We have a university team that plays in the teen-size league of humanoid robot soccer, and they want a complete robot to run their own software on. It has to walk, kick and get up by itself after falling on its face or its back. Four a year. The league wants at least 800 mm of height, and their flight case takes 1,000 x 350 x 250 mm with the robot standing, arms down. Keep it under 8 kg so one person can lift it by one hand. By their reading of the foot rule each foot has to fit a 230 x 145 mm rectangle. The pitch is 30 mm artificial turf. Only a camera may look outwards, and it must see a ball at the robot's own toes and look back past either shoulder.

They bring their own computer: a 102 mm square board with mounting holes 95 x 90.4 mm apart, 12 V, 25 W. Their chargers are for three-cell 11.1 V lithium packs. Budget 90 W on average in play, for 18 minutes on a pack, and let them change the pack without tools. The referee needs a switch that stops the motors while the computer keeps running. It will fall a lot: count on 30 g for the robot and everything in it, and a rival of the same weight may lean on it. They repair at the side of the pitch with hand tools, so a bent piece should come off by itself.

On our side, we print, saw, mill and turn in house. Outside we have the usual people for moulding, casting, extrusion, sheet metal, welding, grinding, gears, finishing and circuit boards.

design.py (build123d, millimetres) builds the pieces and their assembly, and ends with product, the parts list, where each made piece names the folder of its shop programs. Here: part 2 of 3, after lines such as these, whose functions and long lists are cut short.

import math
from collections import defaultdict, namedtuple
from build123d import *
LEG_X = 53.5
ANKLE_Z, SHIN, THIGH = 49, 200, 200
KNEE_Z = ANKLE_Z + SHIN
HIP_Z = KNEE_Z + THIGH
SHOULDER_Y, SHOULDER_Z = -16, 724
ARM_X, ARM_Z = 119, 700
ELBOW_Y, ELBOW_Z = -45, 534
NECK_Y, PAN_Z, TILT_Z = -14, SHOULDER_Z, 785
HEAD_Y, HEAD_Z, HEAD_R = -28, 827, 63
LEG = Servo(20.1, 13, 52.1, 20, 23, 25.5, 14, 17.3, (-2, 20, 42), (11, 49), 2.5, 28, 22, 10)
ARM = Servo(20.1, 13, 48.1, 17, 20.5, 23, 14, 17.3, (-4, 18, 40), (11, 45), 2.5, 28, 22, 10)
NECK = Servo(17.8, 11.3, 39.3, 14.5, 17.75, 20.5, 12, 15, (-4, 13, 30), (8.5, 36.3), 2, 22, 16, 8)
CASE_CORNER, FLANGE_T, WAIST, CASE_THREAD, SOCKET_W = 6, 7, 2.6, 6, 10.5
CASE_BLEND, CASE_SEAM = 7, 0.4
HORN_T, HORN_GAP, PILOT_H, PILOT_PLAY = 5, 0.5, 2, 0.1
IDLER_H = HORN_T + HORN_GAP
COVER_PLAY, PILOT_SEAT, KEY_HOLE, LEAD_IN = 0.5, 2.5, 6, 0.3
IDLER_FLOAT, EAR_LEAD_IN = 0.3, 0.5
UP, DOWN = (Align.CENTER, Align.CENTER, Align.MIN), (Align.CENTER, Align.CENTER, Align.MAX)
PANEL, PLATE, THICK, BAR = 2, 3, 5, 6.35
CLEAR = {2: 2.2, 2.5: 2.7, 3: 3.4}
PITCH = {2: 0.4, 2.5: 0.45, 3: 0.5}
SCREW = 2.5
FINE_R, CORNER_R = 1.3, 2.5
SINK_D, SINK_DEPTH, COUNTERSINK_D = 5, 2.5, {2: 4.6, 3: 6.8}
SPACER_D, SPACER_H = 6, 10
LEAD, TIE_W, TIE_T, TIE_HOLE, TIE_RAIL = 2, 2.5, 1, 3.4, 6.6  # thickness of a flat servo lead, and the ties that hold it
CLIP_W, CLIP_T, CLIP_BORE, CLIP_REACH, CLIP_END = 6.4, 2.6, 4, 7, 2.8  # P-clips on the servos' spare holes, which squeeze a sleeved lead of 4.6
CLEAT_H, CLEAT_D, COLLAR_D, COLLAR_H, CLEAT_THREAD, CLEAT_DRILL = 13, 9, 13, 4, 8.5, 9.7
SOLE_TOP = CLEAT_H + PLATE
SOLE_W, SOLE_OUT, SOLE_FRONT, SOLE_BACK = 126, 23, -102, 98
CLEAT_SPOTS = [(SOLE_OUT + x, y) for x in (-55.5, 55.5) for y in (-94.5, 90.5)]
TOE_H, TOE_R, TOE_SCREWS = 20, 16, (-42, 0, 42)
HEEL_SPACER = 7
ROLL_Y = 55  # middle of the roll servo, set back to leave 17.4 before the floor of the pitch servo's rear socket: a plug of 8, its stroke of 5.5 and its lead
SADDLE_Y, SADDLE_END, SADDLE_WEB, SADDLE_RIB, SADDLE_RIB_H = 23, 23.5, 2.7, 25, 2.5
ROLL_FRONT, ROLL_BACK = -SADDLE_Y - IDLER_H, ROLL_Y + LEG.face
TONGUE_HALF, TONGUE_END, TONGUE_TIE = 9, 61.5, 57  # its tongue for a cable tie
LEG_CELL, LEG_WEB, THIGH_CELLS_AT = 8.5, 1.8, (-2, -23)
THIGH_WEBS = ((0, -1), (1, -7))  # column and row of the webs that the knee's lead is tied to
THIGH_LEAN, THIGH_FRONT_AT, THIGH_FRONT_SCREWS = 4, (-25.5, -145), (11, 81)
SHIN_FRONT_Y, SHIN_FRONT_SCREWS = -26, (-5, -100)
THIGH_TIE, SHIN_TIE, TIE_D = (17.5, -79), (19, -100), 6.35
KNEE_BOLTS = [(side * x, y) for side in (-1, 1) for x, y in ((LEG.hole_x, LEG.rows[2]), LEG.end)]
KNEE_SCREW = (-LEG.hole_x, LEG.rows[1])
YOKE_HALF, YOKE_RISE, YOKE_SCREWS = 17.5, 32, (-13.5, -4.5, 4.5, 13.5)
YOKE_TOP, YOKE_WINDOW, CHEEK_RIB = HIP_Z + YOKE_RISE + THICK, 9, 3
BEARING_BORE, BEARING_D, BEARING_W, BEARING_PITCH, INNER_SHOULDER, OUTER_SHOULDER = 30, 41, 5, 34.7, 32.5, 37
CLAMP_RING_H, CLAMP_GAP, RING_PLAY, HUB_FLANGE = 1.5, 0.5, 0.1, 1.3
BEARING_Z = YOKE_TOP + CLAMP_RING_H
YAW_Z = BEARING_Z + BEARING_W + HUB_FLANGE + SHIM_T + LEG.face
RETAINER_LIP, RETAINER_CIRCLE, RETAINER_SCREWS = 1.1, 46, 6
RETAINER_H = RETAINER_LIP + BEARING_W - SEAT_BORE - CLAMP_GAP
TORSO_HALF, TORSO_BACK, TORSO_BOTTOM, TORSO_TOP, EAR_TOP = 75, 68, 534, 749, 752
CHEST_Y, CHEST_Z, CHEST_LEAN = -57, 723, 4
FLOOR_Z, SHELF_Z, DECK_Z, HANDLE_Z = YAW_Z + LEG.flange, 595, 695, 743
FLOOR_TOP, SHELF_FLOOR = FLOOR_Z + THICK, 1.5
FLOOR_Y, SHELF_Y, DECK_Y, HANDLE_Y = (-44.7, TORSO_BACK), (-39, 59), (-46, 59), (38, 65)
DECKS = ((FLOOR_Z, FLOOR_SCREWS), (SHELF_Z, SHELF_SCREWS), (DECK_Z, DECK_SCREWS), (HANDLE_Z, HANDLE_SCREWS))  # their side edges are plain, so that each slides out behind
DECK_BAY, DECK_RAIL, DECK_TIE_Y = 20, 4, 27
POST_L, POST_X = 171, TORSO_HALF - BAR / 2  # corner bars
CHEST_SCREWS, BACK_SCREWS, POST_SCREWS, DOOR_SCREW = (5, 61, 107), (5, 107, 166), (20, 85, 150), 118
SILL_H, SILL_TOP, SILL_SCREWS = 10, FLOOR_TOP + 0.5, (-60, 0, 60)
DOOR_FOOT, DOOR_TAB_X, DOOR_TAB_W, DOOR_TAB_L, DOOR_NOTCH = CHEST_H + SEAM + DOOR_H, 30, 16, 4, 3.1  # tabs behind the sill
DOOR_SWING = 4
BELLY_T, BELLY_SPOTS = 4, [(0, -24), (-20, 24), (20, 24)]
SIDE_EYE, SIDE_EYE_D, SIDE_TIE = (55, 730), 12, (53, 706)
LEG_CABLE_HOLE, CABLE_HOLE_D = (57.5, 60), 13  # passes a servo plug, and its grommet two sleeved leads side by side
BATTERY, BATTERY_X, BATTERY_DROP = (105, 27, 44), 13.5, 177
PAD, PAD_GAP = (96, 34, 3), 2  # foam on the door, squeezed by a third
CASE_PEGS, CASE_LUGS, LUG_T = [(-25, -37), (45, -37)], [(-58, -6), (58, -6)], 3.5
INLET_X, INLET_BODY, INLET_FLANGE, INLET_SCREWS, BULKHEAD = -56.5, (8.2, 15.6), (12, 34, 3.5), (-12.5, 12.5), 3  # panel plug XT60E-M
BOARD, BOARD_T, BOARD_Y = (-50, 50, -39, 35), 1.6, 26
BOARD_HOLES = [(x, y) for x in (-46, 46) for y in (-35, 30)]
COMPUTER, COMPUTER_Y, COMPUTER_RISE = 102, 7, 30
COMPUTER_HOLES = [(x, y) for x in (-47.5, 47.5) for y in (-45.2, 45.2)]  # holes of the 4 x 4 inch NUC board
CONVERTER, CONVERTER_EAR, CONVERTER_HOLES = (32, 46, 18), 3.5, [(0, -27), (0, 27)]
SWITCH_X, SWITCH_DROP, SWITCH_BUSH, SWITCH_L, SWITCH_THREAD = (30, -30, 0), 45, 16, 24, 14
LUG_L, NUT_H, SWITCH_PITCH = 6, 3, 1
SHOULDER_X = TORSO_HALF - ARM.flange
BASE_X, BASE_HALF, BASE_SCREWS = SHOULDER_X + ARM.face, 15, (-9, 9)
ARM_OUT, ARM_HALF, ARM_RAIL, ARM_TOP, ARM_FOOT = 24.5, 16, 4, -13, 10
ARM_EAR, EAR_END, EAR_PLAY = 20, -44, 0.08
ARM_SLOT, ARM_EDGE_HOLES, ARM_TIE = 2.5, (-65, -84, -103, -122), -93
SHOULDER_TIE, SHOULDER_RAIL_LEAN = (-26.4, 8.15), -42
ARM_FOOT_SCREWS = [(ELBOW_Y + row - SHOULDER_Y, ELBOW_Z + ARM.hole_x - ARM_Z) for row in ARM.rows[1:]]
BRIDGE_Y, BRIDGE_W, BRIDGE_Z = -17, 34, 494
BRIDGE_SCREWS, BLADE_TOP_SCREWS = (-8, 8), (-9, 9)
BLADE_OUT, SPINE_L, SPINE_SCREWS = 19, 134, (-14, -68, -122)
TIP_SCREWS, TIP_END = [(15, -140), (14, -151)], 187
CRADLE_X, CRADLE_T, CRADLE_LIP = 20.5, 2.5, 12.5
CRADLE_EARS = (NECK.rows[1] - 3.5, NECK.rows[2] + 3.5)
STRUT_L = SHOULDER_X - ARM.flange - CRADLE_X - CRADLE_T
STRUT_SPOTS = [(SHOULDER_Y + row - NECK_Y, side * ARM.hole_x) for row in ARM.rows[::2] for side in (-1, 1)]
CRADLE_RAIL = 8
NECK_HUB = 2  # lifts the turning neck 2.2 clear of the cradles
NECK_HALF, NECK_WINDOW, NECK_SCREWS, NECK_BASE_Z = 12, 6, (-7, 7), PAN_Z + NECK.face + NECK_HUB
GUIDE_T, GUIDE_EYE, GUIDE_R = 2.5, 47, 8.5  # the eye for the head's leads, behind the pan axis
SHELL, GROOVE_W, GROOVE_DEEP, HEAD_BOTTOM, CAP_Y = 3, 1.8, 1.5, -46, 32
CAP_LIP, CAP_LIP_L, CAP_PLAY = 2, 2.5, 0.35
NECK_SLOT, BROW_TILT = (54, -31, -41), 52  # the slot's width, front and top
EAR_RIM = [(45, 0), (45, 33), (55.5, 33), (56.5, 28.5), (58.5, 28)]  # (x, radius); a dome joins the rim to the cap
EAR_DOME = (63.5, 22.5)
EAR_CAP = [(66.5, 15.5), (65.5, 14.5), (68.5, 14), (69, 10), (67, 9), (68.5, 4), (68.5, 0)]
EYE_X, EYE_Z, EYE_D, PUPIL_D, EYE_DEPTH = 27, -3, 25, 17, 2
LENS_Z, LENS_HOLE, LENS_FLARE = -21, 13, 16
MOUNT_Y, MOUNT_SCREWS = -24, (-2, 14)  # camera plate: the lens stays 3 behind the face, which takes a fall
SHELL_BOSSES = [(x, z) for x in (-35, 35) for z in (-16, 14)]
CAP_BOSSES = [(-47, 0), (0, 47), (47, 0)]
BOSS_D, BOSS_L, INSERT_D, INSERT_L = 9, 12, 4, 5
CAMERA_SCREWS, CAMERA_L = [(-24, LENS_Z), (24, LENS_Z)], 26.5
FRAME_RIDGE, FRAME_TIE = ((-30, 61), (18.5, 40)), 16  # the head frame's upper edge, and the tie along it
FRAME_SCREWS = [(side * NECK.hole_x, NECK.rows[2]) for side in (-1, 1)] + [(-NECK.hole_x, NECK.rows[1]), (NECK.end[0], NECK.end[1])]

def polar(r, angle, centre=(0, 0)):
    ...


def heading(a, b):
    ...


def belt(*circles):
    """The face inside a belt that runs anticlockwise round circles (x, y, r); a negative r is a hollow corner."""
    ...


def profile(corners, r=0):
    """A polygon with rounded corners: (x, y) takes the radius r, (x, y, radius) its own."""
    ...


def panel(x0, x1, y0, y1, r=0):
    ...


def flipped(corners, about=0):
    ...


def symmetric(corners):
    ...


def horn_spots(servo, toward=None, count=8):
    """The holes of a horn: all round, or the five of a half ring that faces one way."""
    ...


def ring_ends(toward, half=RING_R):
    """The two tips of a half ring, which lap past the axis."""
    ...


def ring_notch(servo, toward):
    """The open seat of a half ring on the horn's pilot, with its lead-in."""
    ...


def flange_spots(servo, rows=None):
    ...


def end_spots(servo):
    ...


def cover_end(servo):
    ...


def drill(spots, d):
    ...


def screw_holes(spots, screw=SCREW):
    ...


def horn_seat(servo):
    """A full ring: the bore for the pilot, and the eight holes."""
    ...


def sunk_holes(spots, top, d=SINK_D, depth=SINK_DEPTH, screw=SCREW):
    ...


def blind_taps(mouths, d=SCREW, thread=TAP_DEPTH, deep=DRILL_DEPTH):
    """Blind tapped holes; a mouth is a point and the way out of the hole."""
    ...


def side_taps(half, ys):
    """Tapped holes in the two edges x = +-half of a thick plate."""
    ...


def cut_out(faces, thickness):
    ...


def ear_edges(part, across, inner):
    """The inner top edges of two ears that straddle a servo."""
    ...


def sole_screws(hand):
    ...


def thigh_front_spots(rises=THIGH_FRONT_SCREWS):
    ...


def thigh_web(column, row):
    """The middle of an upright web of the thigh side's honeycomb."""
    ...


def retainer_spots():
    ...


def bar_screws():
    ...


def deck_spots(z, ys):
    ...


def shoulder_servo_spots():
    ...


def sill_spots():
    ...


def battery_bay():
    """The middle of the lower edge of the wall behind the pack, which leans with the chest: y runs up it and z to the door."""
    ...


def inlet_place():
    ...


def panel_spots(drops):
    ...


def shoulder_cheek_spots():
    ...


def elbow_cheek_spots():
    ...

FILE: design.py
def blade_spots():
    """The screws into bridge, spine and tip."""
    return [(x, THICK / 2) for x in BLADE_TOP_SCREWS], [(BLADE_OUT - THICK / 2, z) for z in SPINE_SCREWS], TIP_SCREWS


def make_forearm_blade():
    """The origin is under the middle of the bridge; x points outboard."""
    outline = [(BLADE_OUT, THICK, 1), (-20, THICK, 1), (-20, -3, 2), (5, -20, 3), (5, -77, 3), (-2.5, -90, 2), (10.5, -136, 10), (9.5, -157, 2), (16, -157, 2), (BLADE_OUT, -145, 10)]
    with BuildPart() as part:
        extrude(profile(outline), amount=PLATE)
        screw_holes(sum(blade_spots(), []))
    return part.part


def make_forearm_spine():
    with BuildPart() as part:
        extrude(panel(-BRIDGE_W / 2, BRIDGE_W / 2, -SPINE_L, -0.2, 0.5), amount=THICK)
        cut_out([panel(side * 1.5, side * 6.5, 6 - SPINE_L, -6, 2) for side in (-1, 1)], THICK)
        side_taps(BRIDGE_W / 2, SPINE_SCREWS)
    return part.part


def make_forearm_tip():
    """The bent end on which the robot props itself; it shares the blade's x and y."""
    top = -SPINE_L - 0.5
    outline = [(BLADE_OUT, top, 0.5), (11, top, 0.5), (10, -155, 3), (12, -158, 6), (6, -179, 6), (-1, -183.5, 1), (1, -TIP_END, 1), (9.5, -182, 6), (BLADE_OUT, -146, 10)]
    with BuildPart() as part:
        extrude(profile(outline), amount=BRIDGE_W)
        blind_taps([((x, y, z), (0, 0, out)) for x, y in TIP_SCREWS for z, out in ((0, -1), (BRIDGE_W, 1))])
    return part.part


# ================================================================ neck and head
def make_neck_cradle():
    """Straddles one side of the pan servo. z = 0 faces the shoulder servo; the origin is level with the pan servo's middle and axis"""
    height, inner = CRADLE_X + CRADLE_T - CRADLE_LIP, NECK.flange + EAR_PLAY
    (x0, y0), (x1, y1) = STRUT_SPOTS[0], STRUT_SPOTS[-1]
    with BuildPart() as part:
        extrude(panel(x0 - 3, x1 + 3, y0 - 3, y1 + 3, 3), amount=CRADLE_T)
        for side in (-1, 1):
            extrude(panel(*CRADLE_EARS, side * inner, side * (NECK.flange + PLATE)), amount=height)
        chamfer(ear_edges(part, Axis.Y, inner), EAR_LEAD_IN)
        cut_out([panel(x0 - 3 + CRADLE_RAIL, x1 + 3 - CRADLE_RAIL, -10, 10, 4)], height)
        screw_holes(STRUT_SPOTS)
        screw_holes([Plane.XZ.location * Pos(row, CRADLE_X + CRADLE_T - NECK.hole_x) for row in NECK.rows[1:]], NECK.screw)
    return part.part


def make_lead_guide():
    """Lies on the end of the pan servo, whose axis is the origin. The head's leads slide through its eye"""
    half, front = NECK.end[0] + 3, cover_end(NECK) + COVER_PLAY
    with BuildPart() as part:
        extrude(belt((1 - half, front + 1, 1), (half - 1, front + 1, 1), (half - 3, NECK.long - 1, 3), (0, GUIDE_EYE, GUIDE_R), (3 - half, NECK.long - 1, 3)), amount=GUIDE_T)
        drill([(0, GUIDE_EYE)], SIDE_EYE_D)
        screw_holes(end_spots(NECK), NECK.screw)
    return part.part


def make_neck_base():
    """z = 0 faces the head; the hub on the other side stands on the pan horn."""
    with BuildPart() as part:
        extrude(panel(-NECK.face, NECK.face, -NECK_HALF, NECK_HALF, 0.5), amount=THICK)
        Cylinder(NECK.horn / 2, THICK + NECK_HUB, align=UP)
        horn_seat(NECK)
        side_taps(NECK.face, NECK_SCREWS)
    return part.part


def neck_cheek_spots():
    return [(y, NECK_BASE_Z + THICK / 2 - TILT_Z) for y in NECK_SCREWS]


def make_neck_cheek():
    """The origin is on the tilt axis."""
    low = NECK_BASE_Z - TILT_Z
    with BuildPart() as part:
        extrude(profile([(-NECK_HALF, low, 1), (NECK_HALF, low, 1)] + ring_ends(-90, NECK_HALF)[::-1]), amount=PLATE)
        cut_out([ring_notch(NECK, -90), panel(-NECK_WINDOW, NECK_WINDOW, -30, -14, CORNER_R)], PLATE)
        screw_holes(horn_spots(NECK, -90), NECK.screw)
        screw_holes(neck_cheek_spots())
    return part.part


def under_ridge(along, below):
    return Pos(*FRAME_RIDGE[0]) * Rot(0, 0, heading(*FRAME_RIDGE)) * Pos(along, -below)


def make_head_frame():
    """Lies on a flange of the tilt servo and reaches forward to the camera plate. The origin is on the tilt axis"""
    front, rise = HEAD_Y + MOUNT_Y - NECK_Y, HEAD_Z - TILT_Z
    lip, top = NECK.cover_half + COVER_PLAY, cover_end(NECK) + COVER_PLAY
    (peak, high), (back, low) = FRAME_RIDGE
    outline = [(front, rise - 7, 0.5), (-19, 9.5, 3), (-lip, 9.5, 1), (-lip, top, 1.7), (lip, top, 1.7), (lip, 26.5, 1), (back, 26.5, 1),
               (back, low, 3), (peak, high, 6), (front, high, 0.5)]
    upper, lower = (tuple(under_ridge(along, TIE_RAIL).position)[:2] for along in (5.5, 31))
    with BuildPart() as part:
        extrude(profile(outline), amount=THICK)
        cut_out([profile([upper, (upper[0], 30), (-20, 21), (-20, 39), lower], CORNER_R)], THICK)
        screw_holes(FRAME_SCREWS, NECK.screw)
        blind_taps([((front, rise + z, THICK / 2), (-1, 0, 0)) for z in MOUNT_SCREWS])
    return part.part


def mount_spots():
    return [(side * (NECK.flange + THICK / 2), z) for side in (-1, 1) for z in MOUNT_SCREWS]


def make_camera_plate():
    """x and y are the head's x and z"""
    with BuildPart() as part:
        extrude(panel(-40, 40, LENS_Z - 5, 19, 5), amount=PLATE)
        cut_out([panel(-11, 11, LENS_Z, 13, 4)] + [panel(side * 22, side * 35, -10, 8, 4) for side in (-1, 1)], PLATE)
        screw_holes(mount_spots())
        screw_holes(SHELL_BOSSES, 3)
        screw_holes(CAMERA_SCREWS, 2)
    return part.part


def head_ball(r):
    """A ball with its poles at the ears and its seam below."""
    return Solid.make_sphere(r, Plane(origin=(0, 0, 0), x_dir=(0, 0, -1), z_dir=(1, 0, 0)))


def seam(face, tilt=0):
    """A groove in the ball round an outline that is seen from the front, or from so many degrees above."""
    view, band = Plane.XZ.rotated((-tilt, 0, 0)).offset(8), Face(face.outer_wire().offset_2d(GROOVE_W), [face.outer_wire()])
    return Solid.extrude(view * band, view.z_dir * HEAD_R).cut(head_ball(HEAD_R - GROOVE_DEEP))


def boss(spot, y, length, d=BOSS_D):
    return Solid.make_cylinder(d / 2, abs(length), Plane(origin=(spot[0], y, spot[1]), z_dir=(0, length, 0)))


def rib(spot, width=BOSS_D):
    """A boss for the cap, with a web as wide as itself out to the wall."""
    return Solid.extrude(Plane.XZ.offset(-CAP_Y) * belt((*spot, width / 2), (2 * spot[0], 2 * spot[1], width / 2)), (0, -BOSS_L, 0))


def neck_opening():
    below = Solid.make_box(2 * HEAD_R, 2 * HEAD_R, HEAD_R, Plane((-HEAD_R, -HEAD_R, HEAD_BOTTOM - HEAD_R)))
    width, front, top = NECK_SLOT
    return below.fuse(Solid.make_box(width, 2 * HEAD_R, 20, Plane((-width / 2, front, top - 20))))


def make_head_shell():
    """The origin is the middle of the ball."""
    mask = profile([(0, 15, 14)] + symmetric([(22, 30, 18), (42, 22, 18), (46.5, -2, 30), (36, -55, 0)]))
    brow = profile([(0, -7, 5), (7, -15.5, 1), (24, -14, 10), (29, 16, 1), (0, 21, 90), (-29, 16, 1), (-24, -14, 10), (-7, -15.5, 1)])
    eyes = [Vector(side * EYE_X, -math.sqrt(HEAD_R ** 2 - EYE_X ** 2 - EYE_Z ** 2), EYE_Z) for side in (-1, 1)]
    with BuildPart() as part:
        add(head_ball(HEAD_R))
        for side in (-1, 1):
            with BuildSketch(Plane(origin=(0, 0, 0), x_dir=(side, 0, 0), z_dir=(0, side, 0))):
                with BuildLine():
                    Polyline(*EAR_CAP, *EAR_RIM)
                    ThreePointArc(EAR_RIM[-1], EAR_DOME, EAR_CAP[0])
                make_face()
            revolve(axis=Axis.X)
        add([seam(mask), seam(brow, BROW_TILT)], mode=Mode.SUBTRACT)
        add(head_ball(HEAD_R - SHELL), mode=Mode.SUBTRACT)
        for eye in (Plane(origin=eye, z_dir=eye) for eye in eyes):
            with Locations(eye.offset(-EYE_DEPTH - 3)):
                Cylinder(EYE_D / 2 + 2, 2.5, align=UP)
            with Locations(eye.offset(-EYE_DEPTH - 1)):
                Cylinder(EYE_D / 2, 6, align=UP, mode=Mode.SUBTRACT)
                Cone(PUPIL_D / 2, PUPIL_D / 2 - 2.5, EYE_DEPTH, align=UP)
        wall = head_ball(HEAD_R - SHELL + 1)
        add([boss(spot, MOUNT_Y - PLATE, -30) & wall for spot in SHELL_BOSSES] + [rib(spot) & wall for spot in CAP_BOSSES])
        add([boss(spot, MOUNT_Y - PLATE, -INSERT_L - 2, INSERT_D) for spot in SHELL_BOSSES], mode=Mode.SUBTRACT)
        add([boss(spot, CAP_Y, -INSERT_L - 2, INSERT_D) for spot in CAP_BOSSES], mode=Mode.SUBTRACT)
        add(boss((0, LENS_Z), -40, -30, LENS_HOLE), mode=Mode.SUBTRACT)
        with Locations(Plane.XZ.offset(PLATE + CAMERA_L - MOUNT_Y).location * Pos(0, LENS_Z)):
            Cone(LENS_HOLE / 2, LENS_FLARE / 2, 10, align=UP, mode=Mode.SUBTRACT)
        add(neck_opening(), mode=Mode.SUBTRACT)
        split(bisect_by=Plane.XZ.offset(-CAP_Y), keep=Keep.TOP)
    return part.part


def make_head_cap():
    """Closes the back of the head; its lip centres it in the shell"""
    inner, tip = HEAD_R - SHELL, CAP_Y - CAP_LIP_L
    edge, rim = math.sqrt(HEAD_R ** 2 - CAP_Y ** 2), math.sqrt(inner ** 2 - CAP_Y ** 2) - CAP_PLAY
    root = (rim - CAP_LIP, math.sqrt(inner ** 2 - (rim - CAP_LIP) ** 2))
    with BuildPart() as part:
        with BuildSketch(Plane(origin=(0, 0, 0), x_dir=(0, 0, -1), z_dir=(1, 0, 0))):
            with BuildLine():
                Polyline(root, (rim - CAP_LIP, tip), (rim - 0.8, tip), (rim, CAP_Y - 1), (rim, CAP_Y), (edge, CAP_Y))
                RadiusArc((edge, CAP_Y), (0, HEAD_R), -HEAD_R)
                Line((0, HEAD_R), (0, inner))
                RadiusArc((0, inner), root, inner)
            make_face()
        revolve(axis=Axis.Y)
        add([boss(spot, CAP_Y, 20, BOSS_D + 2) & head_ball(HEAD_R - 1) for spot in CAP_BOSSES])
        add([rib(spot, BOSS_D + 1) for spot in CAP_BOSSES], mode=Mode.SUBTRACT)
        add([boss(spot, CAP_Y - 2, 20, CLEAR[3]) for spot in CAP_BOSSES], mode=Mode.SUBTRACT)
        add([boss(spot, CAP_Y + PLATE, 20, 6.4) for spot in CAP_BOSSES], mode=Mode.SUBTRACT)
        add(neck_opening(), mode=Mode.SUBTRACT)
    return part.part


# ================================================================ bought units
def socket_row(servo):
    return (servo.rows[1] + servo.rows[2]) / 2 + 1


def make_servo_case(servo):
    """The horn is on +z and the long end on +y."""
    s, c = servo, CASE_CORNER
    waist = s.flange - FLANGE_T
    with BuildPart() as part:
        extrude(profile(symmetric([(s.half - c, -s.short), (s.half, c - s.short), (s.half, s.long - c), (s.half - c, s.long)])), amount=s.flange, both=True)
        with BuildSketch() as cover:
            add(panel(-s.cover_half, s.cover_half, s.horn / 2 - 4.5, cover_end(s), 3))
            Circle(s.horn / 2 + 0.5, mode=Mode.SUBTRACT)
        extrude(amount=s.cover, both=True)
        Cylinder(s.pilot / 2 + 2, 2 * (s.face - IDLER_H))
        Box(2 * s.long, 4 * s.long, 2 * waist, mode=Mode.SUBTRACT)
        extrude(panel(WAIST - s.half, s.half - WAIST, CASE_SEAM - s.short, s.long - CASE_SEAM, CASE_BLEND), amount=waist, both=True)  # the middle of the three shells
        with Locations(*[(side * (s.half - WAIST), socket_row(s), z * waist / 2) for side in (-1, 1) for z in (-1, 1)]):
            Box(3, 13, waist - 1.5)
        with Locations(*[(side * (s.half - 2), socket_row(s), -waist / 2) for side in (-1, 1)]):
            Box(7, SOCKET_W, 4, mode=Mode.SUBTRACT)  # bus sockets
        with Locations(*[(x, y, z * s.flange) for x, y in flange_spots(s) + end_spots(s) for z in (-1, 1)]):
            Cylinder(s.screw / 2, 2 * CASE_THREAD, mode=Mode.SUBTRACT)
        with Locations((0, 0, s.face - IDLER_H)):
            Cylinder(s.pilot / 2 - 0.95, 13, mode=Mode.SUBTRACT)
        with Locations((0, 0, IDLER_H - s.face)):
            Cylinder((s.screw + 0.5) / 2, 2 * CASE_THREAD, mode=Mode.SUBTRACT)
    return part.part


def make_servo_horn(servo):
    """The output shaft with its horn, in the case's coordinates."""
    with BuildPart() as part:
        with Locations((0, 0, servo.face)):
            Cylinder(servo.horn / 2, HORN_T, align=DOWN)
            Cylinder(servo.pilot / 2 - 1, IDLER_H + 6, align=DOWN)
            Cylinder((servo.pilot - PILOT_PLAY) / 2, PILOT_H, align=UP)
        chamfer(part.edges().group_by(Axis.Z)[-1], LEAD_IN)
        with BuildSketch(Plane.XY.offset(servo.face)):
            RegularPolygon(1.25, 6, major_radius=False)
        extrude(amount=PILOT_H, mode=Mode.SUBTRACT)
        drill(horn_spots(servo), servo.screw)
    return part.part


def make_idler_disc(servo):
    """z = 0 is the face that the idler's cap is screwed to."""
    with BuildPart() as part:
        with Locations((0, 0, HORN_GAP)):
            Cylinder(servo.horn / 2, HORN_T, align=UP)
        drill([(0, 0)], servo.pilot - 1.95)
        drill(horn_spots(servo), servo.screw)
    return part.part


def make_idler_cap(servo):
    """The disc floats along it, and so takes up the error of a fork's width."""
    screw = servo.screw + 0.5
    with BuildPart() as part:
        Cylinder(servo.pilot / 2 - 1, IDLER_H + PILOT_H, align=UP)
        with Locations((0, 0, IDLER_H + IDLER_FLOAT)):
            Cylinder((servo.pilot - PILOT_PLAY) / 2, PILOT_H - IDLER_FLOAT, align=UP)
        chamfer(part.edges().group_by(Axis.Z)[-1], LEAD_IN)
        sunk_holes([(0, 0)], IDLER_H + PILOT_H, 2 * screw, PILOT_H, screw)
    return part.part


def make_tube(d, bore, length):
    with BuildPart() as part:
        Cylinder(d / 2, length, align=UP)
        drill([(0, 0)], bore)
    return part.part


def make_bearing_ring(d, bore):
    with BuildPart() as part:
        add(make_tube(d, bore, BEARING_W))
        chamfer(part.edges().filter_by(GeomType.CIRCLE), 0.15)
    return part.part


def make_thumb_screw():
    with BuildPart() as part:
        Cylinder(4, 4.5, align=UP)
        Cylinder(1.5, 8, align=DOWN)
        ends = part.edges().group_by(Axis.Z)
        chamfer(ends[0] + ends[-1], LEAD_IN)
    return part.part


def make_screw(kind, d, length):
    """ISO 4762, ISO 7380 or ISO 10642."""
    head, high, key = {("ISO4762", 2): (3.8, 2, 1.5), ("ISO4762", 2.5): (4.5, 2.5, 2), ("ISO4762", 3): (5.5, 3, 2.5),
                       ("ISO7380", 2.5): (4.7, 1.4, 1.5), ("ISO10642", 2): (4.48, 0, 1.3), ("ISO10642", 3): (6.72, 0, 2)}[kind, d]
    crown = {"ISO4762": [(d / 2, 0), (head / 2, 0), (head / 2, high - 0.2), (head / 2 - 0.2, high)],
             "ISO7380": [(d / 2, 0), (head / 2, 0), (head / 2, 0.3), (head / 2 - 0.5, 0.95), (head / 2 - 1.3, high)],
             "ISO10642": [(d / 2, (d - head) / 2), (head / 2, 0)]}[kind]
    with BuildPart() as part:
        with BuildSketch(Plane.XZ):
            Polygon((0, -length), (d / 2 - 0.3, -length), (d / 2, 0.3 - length), *crown, (0, high), align=None)
        revolve(axis=Axis.Z)
        with BuildSketch(Plane.XY.offset(high)):
            RegularPolygon(key / 2, 6, major_radius=False)
        extrude(amount=-0.55 * (high or 0.8 * d), mode=Mode.SUBTRACT)
    return part.part


def make_insert():
    with BuildPart() as part:
        Cylinder(INSERT_D / 2, INSERT_L, align=DOWN)
        drill([(0, 0)], 3)
    return part.part


def make_battery():
    """It lies with its broad side on z = 0."""
    with BuildPart() as part:
        Box(BATTERY[0], BATTERY[2], BATTERY[1], align=UP)
        fillet(part.edges(), 2)
    return part.part


def make_battery_pad():
    with BuildPart() as part:
        Box(*PAD, align=DOWN)
    return part.part


def make_battery_inlet():
    """z = 0 is the face of the flange, which holds two nuts."""
    with BuildPart() as part:
        extrude(panel(-INLET_FLANGE[0] / 2, INLET_FLANGE[0] / 2, -INLET_FLANGE[1] / 2, INLET_FLANGE[1] / 2, 3), amount=-INLET_FLANGE[2])
        with Locations((0, 0, BULKHEAD)):
            Box(*INLET_BODY, 16, align=DOWN)
            Box(INLET_BODY[0] - 1.4, INLET_BODY[1] - 1.4, 7.5, align=DOWN, mode=Mode.SUBTRACT)
            with Locations((0, -3.6, -1), (0, 3.6, -1)):
                Cylinder(1.75, 19, align=DOWN)
        drill([(0, y) for y in INLET_SCREWS], SCREW)
    return part.part


def make_converter():
    with BuildPart() as part:
        Box(*CONVERTER, align=UP)
        fillet(part.edges().filter_by(Axis.Z), 2)
        extrude(belt(*[(*spot, 4.5) for spot in CONVERTER_HOLES]), amount=CONVERTER_EAR)
        screw_holes(CONVERTER_HOLES, 3)
    return part.part


def make_computer_board():
    with BuildPart() as part:
        extrude(panel(-COMPUTER / 2, COMPUTER / 2, -COMPUTER / 2, COMPUTER / 2, 3), amount=BOARD_T)
        with Locations(*[(side * 42, y, 0) for side in (-1, 1) for y in (-27, -9, 9, 27)]):
            Box(18, 15, 15, align=DOWN)  # power, network, video and USB ports
        Box(32, 70, 8, align=DOWN)  # memory and disk
        drill(COMPUTER_HOLES, 3.2)
    return part.part


def make_computer_cooler():
    with BuildPart() as part:
        extrude(panel(-43, 43, -42, 42, 8), amount=22)
        with Locations((8, 0, 22)):
            Cylinder(24, 12, mode=Mode.SUBTRACT)
            Cylinder(10, 6, align=DOWN)
            with PolarLocations(16, 15):
                Box(13, 1, 6, align=DOWN, rotation=(0, 0, 25))
        with Locations(*[(-43, 5 * k, 11) for k in range(-6, 7)]):
            Box(24, 3, 14, mode=Mode.SUBTRACT)
    return part.part


def make_camera():
    """The webcam without its case, looking along +z from the camera plate."""
    with BuildPart() as part:
        with Locations(*[(x, 0) for x, _ in CAMERA_SCREWS]):
            Cylinder(2.5, 6, align=UP)
        with Locations((0, 0, 6)):
            Box(56, 20, BOARD_T, align=UP)
            Box(17, 17, 12, align=UP)
            Cylinder(5.5, CAMERA_L - 6, align=UP)
        with Locations((0, 0, CAMERA_L)):
            Cylinder(3.5, 1, mode=Mode.SUBTRACT)
        with Locations(*[(x, 0) for x, _ in CAMERA_SCREWS]):
            Cylinder(1, 2 * CASE_THREAD, mode=Mode.SUBTRACT)
    return part.part


def make_grommet(hole, wall):
    with BuildPart() as part:
        Cylinder(hole / 2, wall, align=UP)
        with Locations((0, 0, -0.75), (0, 0, wall + 0.75)):
            Cylinder(hole / 2 + 1.2, 1.5)
        drill([(0, 0)], hole - 3.5)
    return part.part


def make_cable_tie(deep, wide=0, lock=-1):
    """Drawn shut round a rail along z, or without a width round a rod, and the lead that passes at +x. lock is the side on which its head lies."""
    x, y, lead = deep / 2, wide / 2, (tied_lead(deep), 0, LEAD / 2 + 0.5)
    corners = [(x, y, 0), (-x, y, 0), (-x, -y, 0), (x, -y, 0)]
    held = (corners if y > lead[2] else corners[1:3] if wide else [(0, 0, x)]) + [lead]
    with BuildPart() as part:
        extrude(belt(*[(u, v, r + TIE_T) for u, v, r in held]), amount=TIE_W / 2, both=True)
        with Locations((lock * (x + 2) + (lock > 0) * 2 * lead[2], 0)):
            Box(3.5, 4, TIE_W)
        extrude(belt(*held), amount=TIE_W, both=True, mode=Mode.SUBTRACT)
    return part.part


def clip_lead():
    """(x, z) of the middle of a P-clip's loop."""
    return CLIP_REACH, (CLIP_T - CLIP_BORE) / 2


def make_cable_clip():
    """A P-clip, screwed shut on a sleeved lead that runs along y."""
    with BuildPart() as part:
        extrude(profile([(-CLIP_END, -CLIP_W / 2, 3), (CLIP_REACH, -CLIP_W / 2), (CLIP_REACH, CLIP_W / 2), (-CLIP_END, CLIP_W / 2, 3)]), amount=CLIP_T)
        screw_holes([(0, 0)])
        with Locations(Plane.XZ.location * Pos(*clip_lead())):
            Cylinder((CLIP_BORE + CLIP_T) / 2, CLIP_W)
            Hole(CLIP_BORE / 2)
    return part.part


def tied_lead(deep):
    return deep / 2 + LEAD / 2 + 0.5


def make_switch():
    """A flat push button, which stays inside the torso sides' ears in a fall. z = 0 is the outside of the panel"""
    with BuildPart() as part:
        Cylinder(SWITCH_BUSH / 2 + 1, 1.5, align=UP)
        chamfer(part.edges().group_by(Axis.Z)[-1], 0.8)
        Cylinder(6, 2, align=UP)
        Cylinder(SWITCH_BUSH / 2, SWITCH_THREAD, align=DOWN)
        Cylinder(SWITCH_BUSH / 2 - 1, SWITCH_L, align=DOWN)
        with Locations(*[(x, 0, -SWITCH_L) for x in (-2, 2)]):
            Box(0.5, 2.8, LUG_L, align=DOWN)
    return part.part


def make_switch_nut():
    with BuildPart() as part:
        with BuildSketch():
            RegularPolygon(9.5, 6, major_radius=False)
        extrude(amount=NUT_H)
        drill([(0, 0)], SWITCH_BUSH)
    return part.part


# ================================================================ assembly
X, Y, Z = Vector(1, 0, 0), Vector(0, 1, 0), Vector(0, 0, 1)
HANDS = {1: "left", -1: "right"}
PLACES, BODIES, JOINS, OUTPUTS, CASES, TIED = defaultdict(list), defaultdict(list), [], {}, {}, {}
# Class 10.9. M2.5 is tightened to 0.9 N m in aluminium, with a button head to 0.6 N m, and to 0.4 N m in a servo's case.
# The screws that clamp the yaw bearing pull across a gap, and are tightened crosswise: to 0.5 N m in the hub and to 0.2 N m in the retainer
SCREWS = {"M2x8": ("ISO4762", 2, 8), "M2x10": ("ISO4762", 2, 10), "M2x12": ("ISO4762", 2, 12), "M2.5x8": ("ISO4762", 2.5, 8), "M2.5x10": ("ISO4762", 2.5, 10),
          "M2.5x12": ("ISO4762", 2.5, 12), "M2.5x16": ("ISO4762", 2.5, 16), "M2.5x25": ("ISO4762", 2.5, 25), "M3x8": ("ISO4762", 3, 8),
          "M3x10": ("ISO4762", 3, 10), "M3x16": ("ISO4762", 3, 16), "M3x20": ("ISO4762", 3, 20), "M3x35": ("ISO4762", 3, 35),
          "button M2.5x8": ("ISO7380", 2.5, 8), "countersunk M2x8": ("ISO10642", 2, 8), "countersunk M3x8": ("ISO10642", 3, 8),
          "countersunk M3x10": ("ISO10642", 3, 10)}
# One size of tie, by the section that it is drawn round: its depth toward the lead, its width, and the side of its head
TIES = {"Cable tie": (TIE_D,), "Cheek cable tie": (PLATE, TIE_RAIL), "Arm cable tie": (PANEL, TIE_RAIL),
        "Yoke cable tie": (YOKE_HALF - YOKE_WINDOW, THICK), "Neck cable tie": (NECK_HALF - NECK_WINDOW, PLATE),
        "Deck cable tie": (THICK, DECK_RAIL), "Head cable tie": (THICK, TIE_RAIL), "Thigh cable tie": (PLATE, LEG_WEB, 1)}


def screw_name(size):
    return f"Screw {size}, thread lock"


def frame(origin, x=X, z=Z):
    return Location(Plane(origin=origin, x_dir=x, z_dir=z))


def sideways(x, y=0, z=0, hand=1, thickness=PLATE):
    """For a plate that stands fore and aft, with its inner face at x and its thickness toward hand."""
    return frame((x if hand > 0 else x - thickness, y, z), Y, X)


def facing(x, y, z, hand=1, thickness=0):
    """For a plate that stands across, with its back at y and its own x toward hand."""
    return frame((x, y if hand > 0 else y - thickness, z), X * hand, -Y * hand)


def axis_of(place):
    return Plane(place).z_dir


def point(place, *at):
    return (place * Pos(*at)).position

class Bench:
    """Pieces that are put together in one place, in their order."""

    def __init__(self, name):
        self.name, self.steps = name, []

    def step(self, names, way, travel):
        self.steps.append({"put": names, "from": [round(v, 4) for v in way], "travel": travel} if self.steps else {"put": names})

    def copy(self, piece, body, place):
        PLACES[piece].append(place)
        BODIES[body].append(name := f"{piece}-{len(PLACES[piece])}")
        return name

    def put(self, piece, body, places, way=Z, travel=80):
        names = [self.copy(piece, body, place) for place in (places if isinstance(places, list) else [places])]
        self.step(names, way, travel)
        return names

    def take(self, group, way=Z, travel=120, **moves):
        self.steps.append({"group": group.name, "steps": group.steps})
        self.steps.append({"put": ["@" + group.name], **(moves or {"from": list(way), "travel": travel})})

    def screw(self, size, body, place, spots, top=0, side=1):
        """Screws whose heads bear on a piece at its own z = top, from above (side 1) or below."""
        seats = [place * Pos(*spot, top) * Rot(90 - 90 * side, 0, 0) for spot in spots]
        return self.put(screw_name(size), body, seats, axis_of(seats[0]), SCREWS[size][2] + 4)

    def fix(self, body, place, thickness, way, *patterns):
        """Screws through a plate from one side: (size, spots)."""
        side = 1 if axis_of(place).dot(way) > 0 else -1
        for size, spots in patterns:
            self.screw(size, body, place, spots, thickness * (side > 0), side)

    def plate(self, piece, body, place, thickness, way, *patterns):
        """A plate that is laid on from one side, and its screws."""
        name, = self.put(piece, body, place, way)
        self.fix(body, place, thickness, way, *patterns)
        return name

    def fork(self, piece, body, cheeks, horn, limb, root, ring):
        """The cheek on the horn's side, then the limb along its axis, and the idler's cheek last, so that nothing goes between two fixed faces."""
        first = self.plate(piece, body, cheeks[0], PLATE, horn, root)
        self.take(limb, -horn)
        self.fix(body, cheeks[0], PLATE, horn, ring)
        return first, self.plate(piece, body, cheeks[1], PLATE, -horn, root, ring)

    def tie(self, piece, name, body, held, at, toward, along):
        """A tie that holds a lead on one side of a rail. All are drawn shut in one step, once the leads are laid."""
        place = frame(at, toward, along)
        TIED[name] = [point(place, tied_lead(TIES[piece][0]), 0, end * TIE_W) for end in (-1, 1)]
        JOINS.append([self.copy(piece, body, place), held, "tie"])

    def clip(self, name, body, case, servo, face, side, row=None):
        """A P-clip on the flange of a servo that looks toward face: on the spare hole of that row toward side, or without a row on the one in the long end.
        Its lead runs toward the long end, or toward side."""
        long = Plane(case).y_dir
        (across, along), out, run = ((servo.hole_x, row), side, long) if row else (servo.end, long, side)
        place = frame(case.position + face * servo.flange + side * across + long * along, out, face)
        self.plate("Cable clip", body, place, CLIP_T, face, ("button M2.5x8", [(0, 0)]))
        TIED[name] = [point(place, clip_lead()[0], 0, clip_lead()[1]) + run * end * CLIP_W / 2 for end in (-1, 1)]

    def servo(self, piece, joint, on, moves, origin, horn, long, way=Z):
        """A servo with its horn toward horn and its long end toward long."""
        place = CASES[joint] = frame(origin, long.cross(horn), horn)
        OUTPUTS[joint] = [self.copy(piece + " case", on, place), self.copy(piece + " horn", moves, place)]
        self.step(OUTPUTS[joint], way, 80)
        return place

    def back_idler(self, servo, on, moves, case):
        """An idler set on the back of a servo."""
        kind, size = ("Neck idler", "M2.5x10") if servo is NECK else ("Idler", "M3x10")
        place = case * Pos(0, 0, IDLER_H - servo.face) * Rot(0, 180, 0)
        self.step([self.copy(kind + " cap", on, place), self.copy(kind + " disc", moves, place)], axis_of(place), 30)
        self.screw(size, on, place, [(0, 0)], IDLER_H)


def servo_block(name, hand, z, long, pitch_link, roll_link):
    """Hip or ankle: pitch servo in front, roll servo behind it, their axes crossing."""
    bench, x, body = Bench(f"{HANDS[hand]} {name} block"), hand * LEG_X, f"{HANDS[hand]} {name} block"
    roll = bench.servo("Leg servo", f"{HANDS[hand]} {name} roll", body, roll_link, (x, ROLL_Y, z), Y, long)
    back = frame((x, ROLL_Y - LEG.flange, z), Y.cross(long), -Y)
    channel = bench.plate("Pairing channel", body, back, PLATE, -Y, ("countersunk M3x8", [(0, 0)]), ("button M2.5x8", flange_spots(LEG)))
    pitch = bench.servo("Leg servo", f"{HANDS[hand]} {name} pitch", body, pitch_link, (x, 0, z), X * hand, long, -Y)
    saddle = frame((x, -SADDLE_Y, z), long.cross(Y), Y)
    bench.put("Idler saddle", body, saddle, -Y)
    behind = math.copysign(LEG.hole_x, Plane(pitch).x_dir.Y)
    spots = [(behind, row) for row in LEG.rows] + [(-behind, row) for row in LEG.rows[:2]]
    for side in (1, -1):
        bench.screw("button M2.5x8", body, pitch, spots, side * (LEG.flange + PLATE), side)
    bench.back_idler(LEG, body, pitch_link, pitch)
    idler, front = Bench(f"{HANDS[hand]} {name} roll idler"), saddle * Rot(0, 180, 0)
    idler.put("Idler pin", body, front)
    idler.put("Roll idler disc", roll_link, front, Y, 30)
    bench.take(idler, -Y, 30)
    bench.screw("M3x10", body, front, [(0, 0)], IDLER_H)
    if name == "hip":
        bench.clip(body, body, roll, LEG, Y, X * hand, LEG.rows[1])
    else:
        bench.tie("Cheek cable tie", body, body, channel, point(back, 0, TONGUE_TIE, PLATE / 2), -Y, -long)
    return bench


def build_foot(hand):
    body, x = f"{HANDS[hand]} foot", hand * LEG_X
    bench, under = Bench(body), Pos(x, 0, CLEAT_H)
    cleats = CLEAT_SPOTS if hand > 0 else flipped(CLEAT_SPOTS)
    bench.put(f"Sole {HANDS[hand]}", body, under)
    bench.put("Cleat", body, [under * Pos(*spot) for spot in cleats], -Z)
    bench.screw("countersunk M3x10", body, under, cleats, PLATE)
    bench.put("Toe plate", body, facing(x + hand * SOLE_OUT, SOLE_FRONT + THICK, SOLE_TOP))
    return bench


def build_leg(hand):
    side, x = HANDS[hand], hand * LEG_X
    thigh, shin, foot = (f"{side} {link}" for link in ("thigh", "shin", "foot"))
    screws = lambda out: horn_spots(LEG, count=8 if out == hand else 4)
    bench = Bench(f"{side} leg")

    knee = bench.servo("Leg servo" if hand < 0 else "Grey leg servo", f"{side} knee", thigh, shin, (x, 0, KNEE_Z), X * hand, Z)
    bench.back_idler(LEG, thigh, shin, knee)
    for out in (1, -1):
        bench.put("Knee spacer", thigh, spacer := sideways(x + out * LEG.flange, 0, KNEE_Z, out, IDLER_H), X * out)
        bench.screw("M2.5x10", thigh, spacer, [KNEE_SCREW], IDLER_H * (out > 0), out)
    bench.clip(f"{side} knee", thigh, knee, LEG, -X * hand, Y, LEG.rows[1])

    hip, ankle = servo_block("hip", hand, HIP_Z, -Z, thigh, f"{side} hip yoke"), servo_block("ankle", hand, ANKLE_Z, Z, shin, foot)
    thigh_front = Pos(x, THIGH_FRONT_AT[0], HIP_Z + THIGH_FRONT_AT[1]) * Rot(90 + THIGH_LEAN, 0, 0) * Pos(0, 0, -THICK / 2)
    shin_front = facing(x, SHIN_FRONT_Y + THICK / 2, KNEE_Z)
    upper_ring, knee_bolts = lambda out: ("M2.5x8", screws(out)), lambda out: ("M2.5x12", [(u, v - THIGH) for u, v in KNEE_BOLTS])
    lower_ring = lambda out: ("M2.5x8", [(u, v - SHIN) for u, v in screws(out)])
    for link, body, z, block, front, tie, spots, on_knee, on_block in (
            ("Thigh", thigh, HIP_Z, hip, thigh_front, THIGH_TIE, thigh_front_spots(), knee_bolts, upper_ring),
            ("Shin", shin, KNEE_Z, ankle, shin_front, SHIN_TIE, [(SHIN_FRONT_Y, v) for v in SHIN_FRONT_SCREWS], upper_ring, lower_ring)):
        outer, inner, out = sideways(x + hand * LEG.face, 0, z, hand), sideways(x - hand * LEG.face, 0, z, -hand), X * hand
        bench.plate(f"{link} side", body, outer, PLATE, out, on_knee(hand))
        bench.take(block, -out)
        bench.fix(body, outer, PLATE, out, on_block(hand))
        bench.put(f"{link} front", body, front, -out)
        bench.fix(body, outer, PLATE, out, ("M2.5x8", spots))
        rod, = bench.put("Cross tie", body, frame((x, tie[0], z + tie[1]), Y, X), -out)
        bench.fix(body, outer, PLATE, out, ("M2.5x8", [tie]))
        wall = bench.plate(f"{link} side", body, inner, PLATE, -out, on_knee(-hand), on_block(-hand), ("M2.5x8", spots + [tie]))
        if body == thigh:
            for level, web in zip(("upper", "lower"), THIGH_WEBS):
                bench.tie("Thigh cable tie", f"{side} {level} web", body, wall, point(inner, *thigh_web(*web), PLATE / 2), -out, -Z)
        else:
            bench.tie("Cable tie", body, body, rod, (x, tie[0], z + tie[1]), -Y, out)

    bench.plate("Ankle front upright", foot, facing(x, ROLL_FRONT, ANKLE_Z), THICK, -Y, ("M2.5x10", horn_spots(LEG, -90)))
    bench.put("Heel spacer", foot, facing(x, ROLL_BACK + HEEL_SPACER, ANKLE_Z), Y)
    bench.plate("Ankle rear upright", foot, facing(x, ROLL_BACK + HEEL_SPACER + THICK, ANKLE_Z), THICK, Y, ("M2.5x16", horn_spots(LEG)))
    sole_group = build_foot(hand)
    sole_group.screw("M2.5x8", foot, Pos(x, 0, CLEAT_H), sole_screws(hand)[-len(TOE_SCREWS):], 0, -1)
    bench.take(sole_group, -Z)
    bench.screw("M2.5x8", foot, Pos(x, 0, CLEAT_H), sole_screws(hand)[:-len(TOE_SCREWS)], 0, -1)
    return bench


def fit_hip_yaw(bench, hand):
    """The yaw servo under the pelvis, its bearing, and the top of the leg's fork."""
    body, x = f"{HANDS[hand]} hip yoke", hand * LEG_X
    yaw = bench.servo("Leg servo", f"{HANDS[hand]} hip yaw", "torso", body, (x, 0, YAW_Z), -Z, Y, -Z)
    bench.screw("M2.5x10", "torso", yaw, flange_spots(LEG), -LEG.flange - THICK, -1)
    # A dry fit of hub and bearing centres the seat on the horn. The depth from the hub's foot to the horn, less the hub's height, is the size for the shim.
    bench.put("Yaw bearing seat", "torso", yaw * Pos(0, 0, LEG.flange), -Z)
    bench.screw("M2.5x8", "torso", yaw, flange_spots(LEG), LEG.flange + PLATE)
    for chain, side in (("hip", hand), ("knee", -hand)):
        bench.clip(f"{HANDS[hand]} yaw {chain}", "torso", yaw, LEG, -Z, X * side)
    bench.put("Yaw shim", body, yaw * Pos(0, 0, LEG.face), -Z)
    hub = Bench(f"{HANDS[hand]} yaw bearing")
    hub.put("Yaw hub", body, Pos(x, 0, YOKE_TOP + CLAMP_GAP))
    hub.step([hub.copy(f"Yaw bearing {ring} ring", link, Pos(x, 0, BEARING_Z)) for ring, link in (("outer", "torso"), ("inner", body))], -Z, 30)
    bench.take(hub, -Z)
    bench.plate("Yaw retainer", "torso", Pos(x, 0, BEARING_Z - RETAINER_LIP), RETAINER_H, -Z, ("countersunk M2x8", retainer_spots()))
    bench.put("Yaw clamp ring", body, Pos(x, 0, YOKE_TOP), -Z)
    plate = bench.plate("Hip yoke plate", body, frame((x, 0, YOKE_TOP), X, -Z), THICK - SINK_DEPTH, -Z, ("M2.5x16", horn_spots(LEG)))
    bench.tie("Yoke cable tie", body, body, plate, (x - hand * (YOKE_HALF + YOKE_WINDOW) / 2, 40, YOKE_TOP - THICK / 2), -X * hand, -Y)


def fit_leg(bench, hand):
    body, x = f"{HANDS[hand]} hip yoke", hand * LEG_X
    rear, _ = bench.fork("Hip cheek", body, [facing(x, ROLL_BACK + PLATE, HIP_Z), facing(x, ROLL_FRONT, HIP_Z)], Y, build_leg(hand),
                         ("M2.5x8", [(u, YOKE_RISE + THICK / 2) for u in YOKE_SCREWS]), ("M2.5x8", horn_spots(LEG, 90)))
    bench.tie("Cheek cable tie", f"{HANDS[hand]} hip cheek", body, rear, (x, ROLL_BACK + PLATE / 2, HIP_Z + 23), Y, -Z)


def build_forearm(hand):
    body, x = f"{HANDS[hand]} forearm", hand * ARM_X
    bench, front, back = Bench(f"{HANDS[hand]} arm"), BRIDGE_Y - BRIDGE_W / 2, BRIDGE_Y + BRIDGE_W / 2
    blade, (bridge, spine, tip) = facing(x, front, BRIDGE_Z, hand, PLATE), [("button M2.5x8", spots) for spots in blade_spots()]
    bench.put("Elbow bridge", body, Pos(x, BRIDGE_Y, BRIDGE_Z))
    bench.plate("Forearm blade", body, blade, PLATE, -Y, bridge)
    bench.put("Forearm spine", body, sideways(x + hand * (BLADE_OUT - THICK), BRIDGE_Y, BRIDGE_Z, hand, THICK), Y)
    bench.fix(body, blade, PLATE, -Y, spine)
    bench.put("Forearm tip", body, facing(x, back, BRIDGE_Z, hand, BRIDGE_W), Y)
    bench.fix(body, blade, PLATE, -Y, tip)
    bench.plate("Forearm blade", body, facing(x, back + PLATE, BRIDGE_Z, hand, PLATE), PLATE, Y, bridge, spine, tip)
    return bench


def build_upper_arm(hand):
    side, x = HANDS[hand], hand * ARM_X
    body, forearm = f"{side} upper arm", f"{side} forearm"
    bench = Bench(body)
    roll = bench.servo("Arm servo", f"{side} shoulder roll", body, f"{side} shoulder", (x, SHOULDER_Y, ARM_Z), -Y, -Z)
    bench.back_idler(ARM, body, f"{side} shoulder", roll)
    bench.clip(f"{side} shoulder roll", body, roll, ARM, Y, X * hand)
    for out in (1, -1):
        name, = bench.put("Upper arm bar", body, bar := frame((x + out * ARM_OUT, SHOULDER_Y, ARM_Z), -Y * out, -X * out), X * out)
        for face in (1, -1):
            bench.screw("button M2.5x8", body, roll, [(-out * ARM.hole_x, row) for row in ARM.rows[1:]], face * ARM_EAR, face)
        if out > 0:
            elbow = bench.servo("Arm servo" if hand < 0 else "Grey arm servo", f"{side} elbow", body, forearm, (x, ELBOW_Y, ELBOW_Z), X * hand, Y, -X)
        bench.screw("M2.5x12", body, bar, ARM_FOOT_SCREWS, 0, -1)
        if out == hand:
            bench.tie("Arm cable tie", body, body, name, point(bar, -out * (ARM_SLOT + TIE_RAIL / 2), ARM_TIE, PANEL / 2), -X * out, -Z)
    bench.back_idler(ARM, body, forearm, elbow)
    return bench


def fit_arm(bench, hand):
    side, x = HANDS[hand], hand * ARM_X
    arm, body = build_forearm(hand), f"{side} shoulder"
    arm.fork("Elbow cheek", f"{side} forearm", [sideways(x + out * ARM.face, ELBOW_Y, ELBOW_Z, out) for out in (hand, -hand)], X * hand, build_upper_arm(hand),
             ("M2.5x8", elbow_cheek_spots()), ("M2.5x8", horn_spots(ARM, -45)))
    bench.plate("Shoulder base", body, sideways(hand * BASE_X, SHOULDER_Y, SHOULDER_Z, hand, THICK), THICK, X * hand, ("M2.5x10", horn_spots(ARM)))
    cheeks = [facing(x, y, ARM_Z, hand, PLATE) for y in (SHOULDER_Y - ARM.face, SHOULDER_Y + ARM.face + PLATE)]
    _, rear = bench.fork("Shoulder cheek", body, cheeks, -Y, arm, ("M2.5x8", shoulder_cheek_spots()), ("M2.5x8", horn_spots(ARM, 135)))
    bench.tie("Cheek cable tie", body, body, rear, point(cheeks[1], *SHOULDER_TIE, PLATE / 2), Y, Plane(cheeks[1] * Rot(0, 0, SHOULDER_RAIL_LEAN)).x_dir)


def build_girdle():
    """Both shoulder servos, and the pan servo that hangs between them, with the neck on it."""
    bench = Bench("shoulder girdle")
    pan = bench.servo("Pan servo", "neck pan", "torso", "neck", (0, NECK_Y, PAN_Z), Z, Y)
    for hand, side in HANDS.items():
        half = Bench(f"{side} shoulder drive")
        half.servo("Arm servo", f"{side} shoulder pitch", "torso", f"{side} shoulder", (hand * SHOULDER_X, SHOULDER_Y, SHOULDER_Z), X * hand, Y)
        cradle = frame((hand * (CRADLE_X + CRADLE_T), NECK_Y, PAN_Z), Y, -X * hand)
        half.put("Shoulder strut", "torso", [cradle * Pos(*spot, -STRUT_L) for spot in STRUT_SPOTS], -X * hand)
        half.plate("Neck cradle", "torso", cradle, CRADLE_T, -X * hand, ("M2.5x25", STRUT_SPOTS))
        bench.take(half, X * hand)
    for side in (1, -1):
        bench.screw("M2x8", "torso", pan, flange_spots(NECK, NECK.rows[1:]), side * (NECK.flange + PLATE), side)
    eye, guide = Bench("lead guide"), pan * Pos(0, 0, NECK.flange)
    eye.put("Lead guide", "torso", guide)
    eye.put("Neck grommet", "torso", guide * Pos(0, GUIDE_EYE))
    bench.take(eye)
    bench.screw("M2x8", "torso", guide, end_spots(NECK), GUIDE_T)
    bench.plate("Neck base", "neck", frame((0, NECK_Y, NECK_BASE_Z + THICK), X, -Z), THICK + NECK_HUB, Z, ("M2x12", horn_spots(NECK, count=4)))
    cheeks = bench.fork("Neck cheek", "neck", [sideways(hand * NECK.face, NECK_Y, TILT_Z, hand) for hand in HANDS], X, build_head_core(),
                        ("M2.5x8", neck_cheek_spots()), ("M2x8", horn_spots(NECK, -90)))
    for hand, cheek in zip(HANDS, cheeks):
        bench.tie("Neck cable tie", f"{HANDS[hand]} neck", "neck", cheek, (hand * (NECK.face + PLATE / 2), NECK_Y + (NECK_HALF + NECK_WINDOW) / 2, TILT_Z - 19), Y, Z)
    return bench


def build_head_core():
    bench, centre = Bench("head core"), Vector(0, HEAD_Y, HEAD_Z)
    tilt = bench.servo("Tilt servo", "neck tilt", "head", "neck", (0, NECK_Y, TILT_Z), X, Z)
    bench.back_idler(NECK, "head", "neck", tilt)
    for out in (1, -1):
        side = sideways(out * NECK.flange, NECK_Y, TILT_Z, out, THICK)
        rail, at = bench.plate("Head frame", "head", side, THICK, X * out, ("M2x10", FRAME_SCREWS)), side * under_ridge(FRAME_TIE, TIE_RAIL / 2)
        bench.tie("Head cable tie", f"{HANDS[out]} head", "head", rail, point(at, 0, 0, THICK / 2), -X * out, -Plane(at).x_dir)
    eye, mount = Bench("camera"), facing(*(centre + Y * MOUNT_Y))
    eye.put("Camera plate", "head", mount)
    eye.put("Camera", "head", mount * Pos(0, LENS_Z, PLATE), -Y)
    eye.screw("M2x8", "head", mount, CAMERA_SCREWS, 0, -1)
    bench.take(eye, -Y)
    bench.screw("M2.5x8", "head", mount, mount_spots(), PLATE)
    return bench


def fit_head(bench):
    centre = Pos(0, HEAD_Y, HEAD_Z)
    face = Bench("face")
    shell = face.put("Head shell", "head", centre)
    for y, spots in ((MOUNT_Y - PLATE, SHELL_BOSSES), (CAP_Y, CAP_BOSSES)):
        inserts = face.put("Insert", "head", [centre * frame((u, y, v), X, Y) for u, v in spots], Y, 100)
        JOINS.extend([insert, shell[0], "press"] for insert in inserts)  # knurled inserts, melted in with a hot tip
    bench.take(face, -Y)
    bench.screw("M3x8", "head", centre * facing(0, MOUNT_Y, 0), SHELL_BOSSES, 0, -1)
    bench.put("Head cap", "head", centre, Y)
    bench.screw("M3x8", "head", centre * facing(0, CAP_Y + PLATE, 0), CAP_BOSSES, 0, -1)


BOARD_PLACE = Pos(0, BOARD_Y, FLOOR_TOP + SPACER_H) * Rot(0, 0, 180)
COMPUTER_PLACE = Pos(0, COMPUTER_Y, SHELF_Z + THICK + COMPUTER_RISE)
CHEST_PLACE = Pos(0, CHEST_Y, CHEST_Z) * Rot(90 + CHEST_LEAN, 0, 0) * Pos(0, 0, -PANEL)
BACK_PLACE = frame((0, TORSO_BACK - PANEL, CHEST_Z), -X, Y)


def build_wall(hand):
    """A torso side with its two corner bars and its grommet."""
    bench, wall = Bench(f"{HANDS[hand]} wall"), sideways(hand * TORSO_HALF, hand=hand)
    name, = bench.put("Torso side", "torso", wall)
    bars = CHEST_PLACE * Pos(hand * POST_X, 0, -BAR / 2) * Rot(-90, 0, 0), Pos(hand * POST_X, TORSO_BACK - PANEL - BAR / 2, CHEST_Z)
    for bar, spots in zip(bars, bar_screws()):
        bench.put("Corner bar", "torso", bar, -X * hand)
        bench.fix("torso", wall, PLATE, X * hand, ("button M2.5x8", spots))
    bench.put("Shoulder grommet", "torso", wall * Pos(*SIDE_EYE), X * hand)
    bench.tie("Cheek cable tie", bench.name, "torso", name, point(wall, *SIDE_TIE, PLATE / 2), X * hand, -Z)
    return bench, wall


def build_rack():
    bench, top = Bench("computer rack"), SHELF_Z + THICK
    bench.put("Computer shelf", "torso", frame((0, 0, top), -X, -Z))
    bench.plate("Converter", "torso", Pos(0, 0, top), CONVERTER_EAR, Z, ("M3x8", CONVERTER_HOLES))
    bench.put("Computer spacer", "torso", [COMPUTER_PLACE * Pos(*spot, -COMPUTER_RISE) for spot in COMPUTER_HOLES])
    bench.step([bench.copy("Computer board", "torso", COMPUTER_PLACE), bench.copy("Computer cooler", "torso", COMPUTER_PLACE * Pos(0, 0, BOARD_T))], Z, 80)
    bench.screw("M3x35", "torso", COMPUTER_PLACE, COMPUTER_HOLES, BOARD_T)
    return bench


def fit_battery(bench):
    """The pack slides into its case and plugs in beside it. The door is stood behind the sill and swung shut."""
    bay, out, door = battery_bay(), axis_of(CHEST_PLACE), Bench("battery door")
    bench.put("Battery", "torso", bay * Pos(BATTERY_X, BATTERY[2] / 2), out)
    plate, = door.put("Battery door", "torso", CHEST_PLACE)
    pad, = door.put("Battery pad", "torso", bay * Pos(BATTERY_X, BATTERY[2] / 2, BATTERY[1] + PAD_GAP), -out)
    JOINS.append([pad, plate, "glue"])
    lift = polar(DOOR_TAB_L + 2, 90 + CHEST_LEAN + DOOR_SWING)
    bench.take(door, turn={"at": [0, FLOOR_Y[0], SILL_TOP], "axis": list(X), "angle": DOOR_SWING}, path=[[0, *(round(v, 2) for v in lift)], [0, -60, 0]])
    bench.put("Thumb screw", "torso", [CHEST_PLACE * Pos(*spot, PANEL) for spot in panel_spots([DOOR_SCREW])], out, 12)


def build_robot():
    bench, floor = Bench("robot"), Pos(0, 0, FLOOR_Z)
    bench.put("Pelvis plate", "torso", floor)
    bench.put("Pelvis grommet", "torso", [floor * Pos(hand * LEG_CABLE_HOLE[0], LEG_CABLE_HOLE[1]) for hand in HANDS])
    bench.plate("Battery sill", "torso", facing(0, FLOOR_Y[0], SILL_TOP), PLATE, -Y, ("button M2.5x8", sill_spots()))
    bench.put("Spacer", "torso", [floor * Pos(*spot, -SPACER_H) for spot in BELLY_SPOTS], -Z)
    bench.plate("Belly plate", "torso", floor * Pos(0, 0, -SPACER_H - BELLY_T), BELLY_T, -Z, ("M3x20", BELLY_SPOTS))
    for hand in HANDS:
        fit_hip_yaw(bench, hand)
    bench.plate("Battery case", "torso", Pos(0, 0, FLOOR_TOP), LUG_T, Z, ("M3x8", CASE_LUGS))
    bench.put("Battery inlet", "torso", inlet := inlet_place(), -axis_of(inlet), 20)
    bench.screw("button M2.5x8", "torso", inlet, [(0, y) for y in INLET_SCREWS], BULKHEAD)
    bench.put("Spacer", "torso", [BOARD_PLACE * Pos(*spot, -SPACER_H) for spot in BOARD_HOLES])
    bench.plate("Controller board", "torso", BOARD_PLACE, BOARD_T, Z, ("M3x16", BOARD_HOLES))

    # Each deck is set against the left wall and screwed there before the next; the right wall closes on them all.
    (left, left_wall), (right, right_wall) = build_wall(1), build_wall(-1)
    pelvis, shelf, deck, handle = [deck_spots(z, screws) for z, screws in DECKS]
    fix_left = lambda spots: bench.fix("torso", left_wall, PLATE, X, ("button M2.5x8", spots))
    bench.take(left, X)
    fix_left(pelvis)
    bench.take(build_rack(), -X, 170)
    fix_left(shelf)
    rails, = bench.put("Shoulder deck", "torso", Pos(0, 0, DECK_Z), -X, 170)
    fix_left(deck)
    for hand, side in HANDS.items():
        bench.tie("Deck cable tie", f"{side} deck", "torso", rails, (hand * (DECK_BAY + DECK_RAIL / 2), DECK_TIE_Y, DECK_Z + THICK / 2), -Z, -Y)
    bench.take(build_girdle(), -X, 170)
    fix_left(shoulder_servo_spots())
    bench.put("Handle", "torso", Pos(0, 0, HANDLE_Z), -X, 170)
    fix_left(handle)
    bench.take(right, -X)
    bench.fix("torso", right_wall, PLATE, -X, ("button M2.5x8", pelvis + shelf + deck + handle + shoulder_servo_spots()))

    for hand in HANDS:
        fit_leg(bench, hand)
        fit_arm(bench, hand)
    bench.steps.append({"put": [loop for loop, _, how in JOINS if how == "tie"], "in_place": "tied"})
    fit_head(bench)

    back = Bench("back")
    back.put("Back panel", "torso", BACK_PLACE)
    for piece, x in zip(("Main switch", "Servo stop switch", "Start button"), SWITCH_X):
        back.put(piece, "torso", BACK_PLACE * Pos(x, -SWITCH_DROP, PANEL), Y)
    back.put("Switch nut", "torso", [BACK_PLACE * Pos(x, -SWITCH_DROP, -NUT_H) for x in SWITCH_X], -Y)
    bench.take(back, Y)
    bench.screw("button M2.5x8", "torso", BACK_PLACE, panel_spots(BACK_SCREWS), PANEL)
    bench.plate("Chest panel", "torso", CHEST_PLACE, PANEL, -Y, ("button M2.5x8", panel_spots(CHEST_SCREWS)))
    fit_battery(bench)
    return bench


# name, parent, child, servo, a point on the axis, the axis, range
# Each range is the joint's own. The controller also keeps the legs apart, the ankle off the hip: past 125 of knee, hip or ankle bends too, as in a crouch,
# the thigh off the hip yoke and the yaw bearing: 38 of roll at 45 of pitch, 27 at 60, 19 at 75, 13 at 90 and 4 at 110,
# the shin off the foot: 26 of roll at 55 of pitch and 15 at 70,
# and the head off the shoulders: full pan to 38 of tilt, 35 of pan at 50, 15 at 60 and none at 70
AXES = [("neck pan", "torso", "neck", NECK, (0, NECK_Y, PAN_Z + NECK.face), Z, (-120, 120)),
        ("neck tilt", "neck", "head", NECK, (0, NECK_Y, TILT_Z), X, (-20, 70))]
for hand, side in HANDS.items():
    AXES += [(f"{side} {name}", parent if parent == "torso" else f"{side} {parent}", f"{side} {child}", servo, (hand * at[0], *at[1:]), axis, swing)
             for name, parent, child, servo, at, axis, swing in (
                 ("shoulder pitch", "torso", "shoulder", ARM, (BASE_X, SHOULDER_Y, SHOULDER_Z), -X, (-150, 150)),
                 ("shoulder roll", "shoulder", "upper arm", ARM, (ARM_X, SHOULDER_Y, ARM_Z), -Y * hand, (0, 100)),
                 ("elbow", "upper arm", "forearm", ARM, (ARM_X, ELBOW_Y, ELBOW_Z), -X, (0, 140)),
                 ("hip yaw", "torso", "hip yoke", LEG, (LEG_X, 0, YOKE_TOP), Z * hand, (-45, 45)),
                 ("hip roll", "hip yoke", "hip block", LEG, (LEG_X, 0, HIP_Z), -Y * hand, (-15, 45)),
                 ("hip pitch", "hip block", "thigh", LEG, (LEG_X, 0, HIP_Z), -X, (-30, 110)),
                 ("knee", "thigh", "shin", LEG, (LEG_X, 0, KNEE_Z), X, (0, 135)),
                 ("ankle pitch", "shin", "ankle block", LEG, (LEG_X, 0, ANKLE_Z), -X, (-45, 70)),
                 ("ankle roll", "ankle block", "foot", LEG, (LEG_X, 0, ANKLE_Z), Y * hand, (-35, 35)))]
# type, gear ratio, stall torque and free speed at 11.1 V, grams
RATINGS = {LEG: ("MX-106", 225, 8.0, 246, 153), ARM: ("MX-64", 200, 5.5, 348, 126), NECK: ("MX-28", 193, 2.3, 300, 72)}


def thread(d, start, end, male=False, pitch=None):
    return {"male": male, "d": d, "pitch": pitch or PITCH[d], "from": list(start), "to": list(end)}
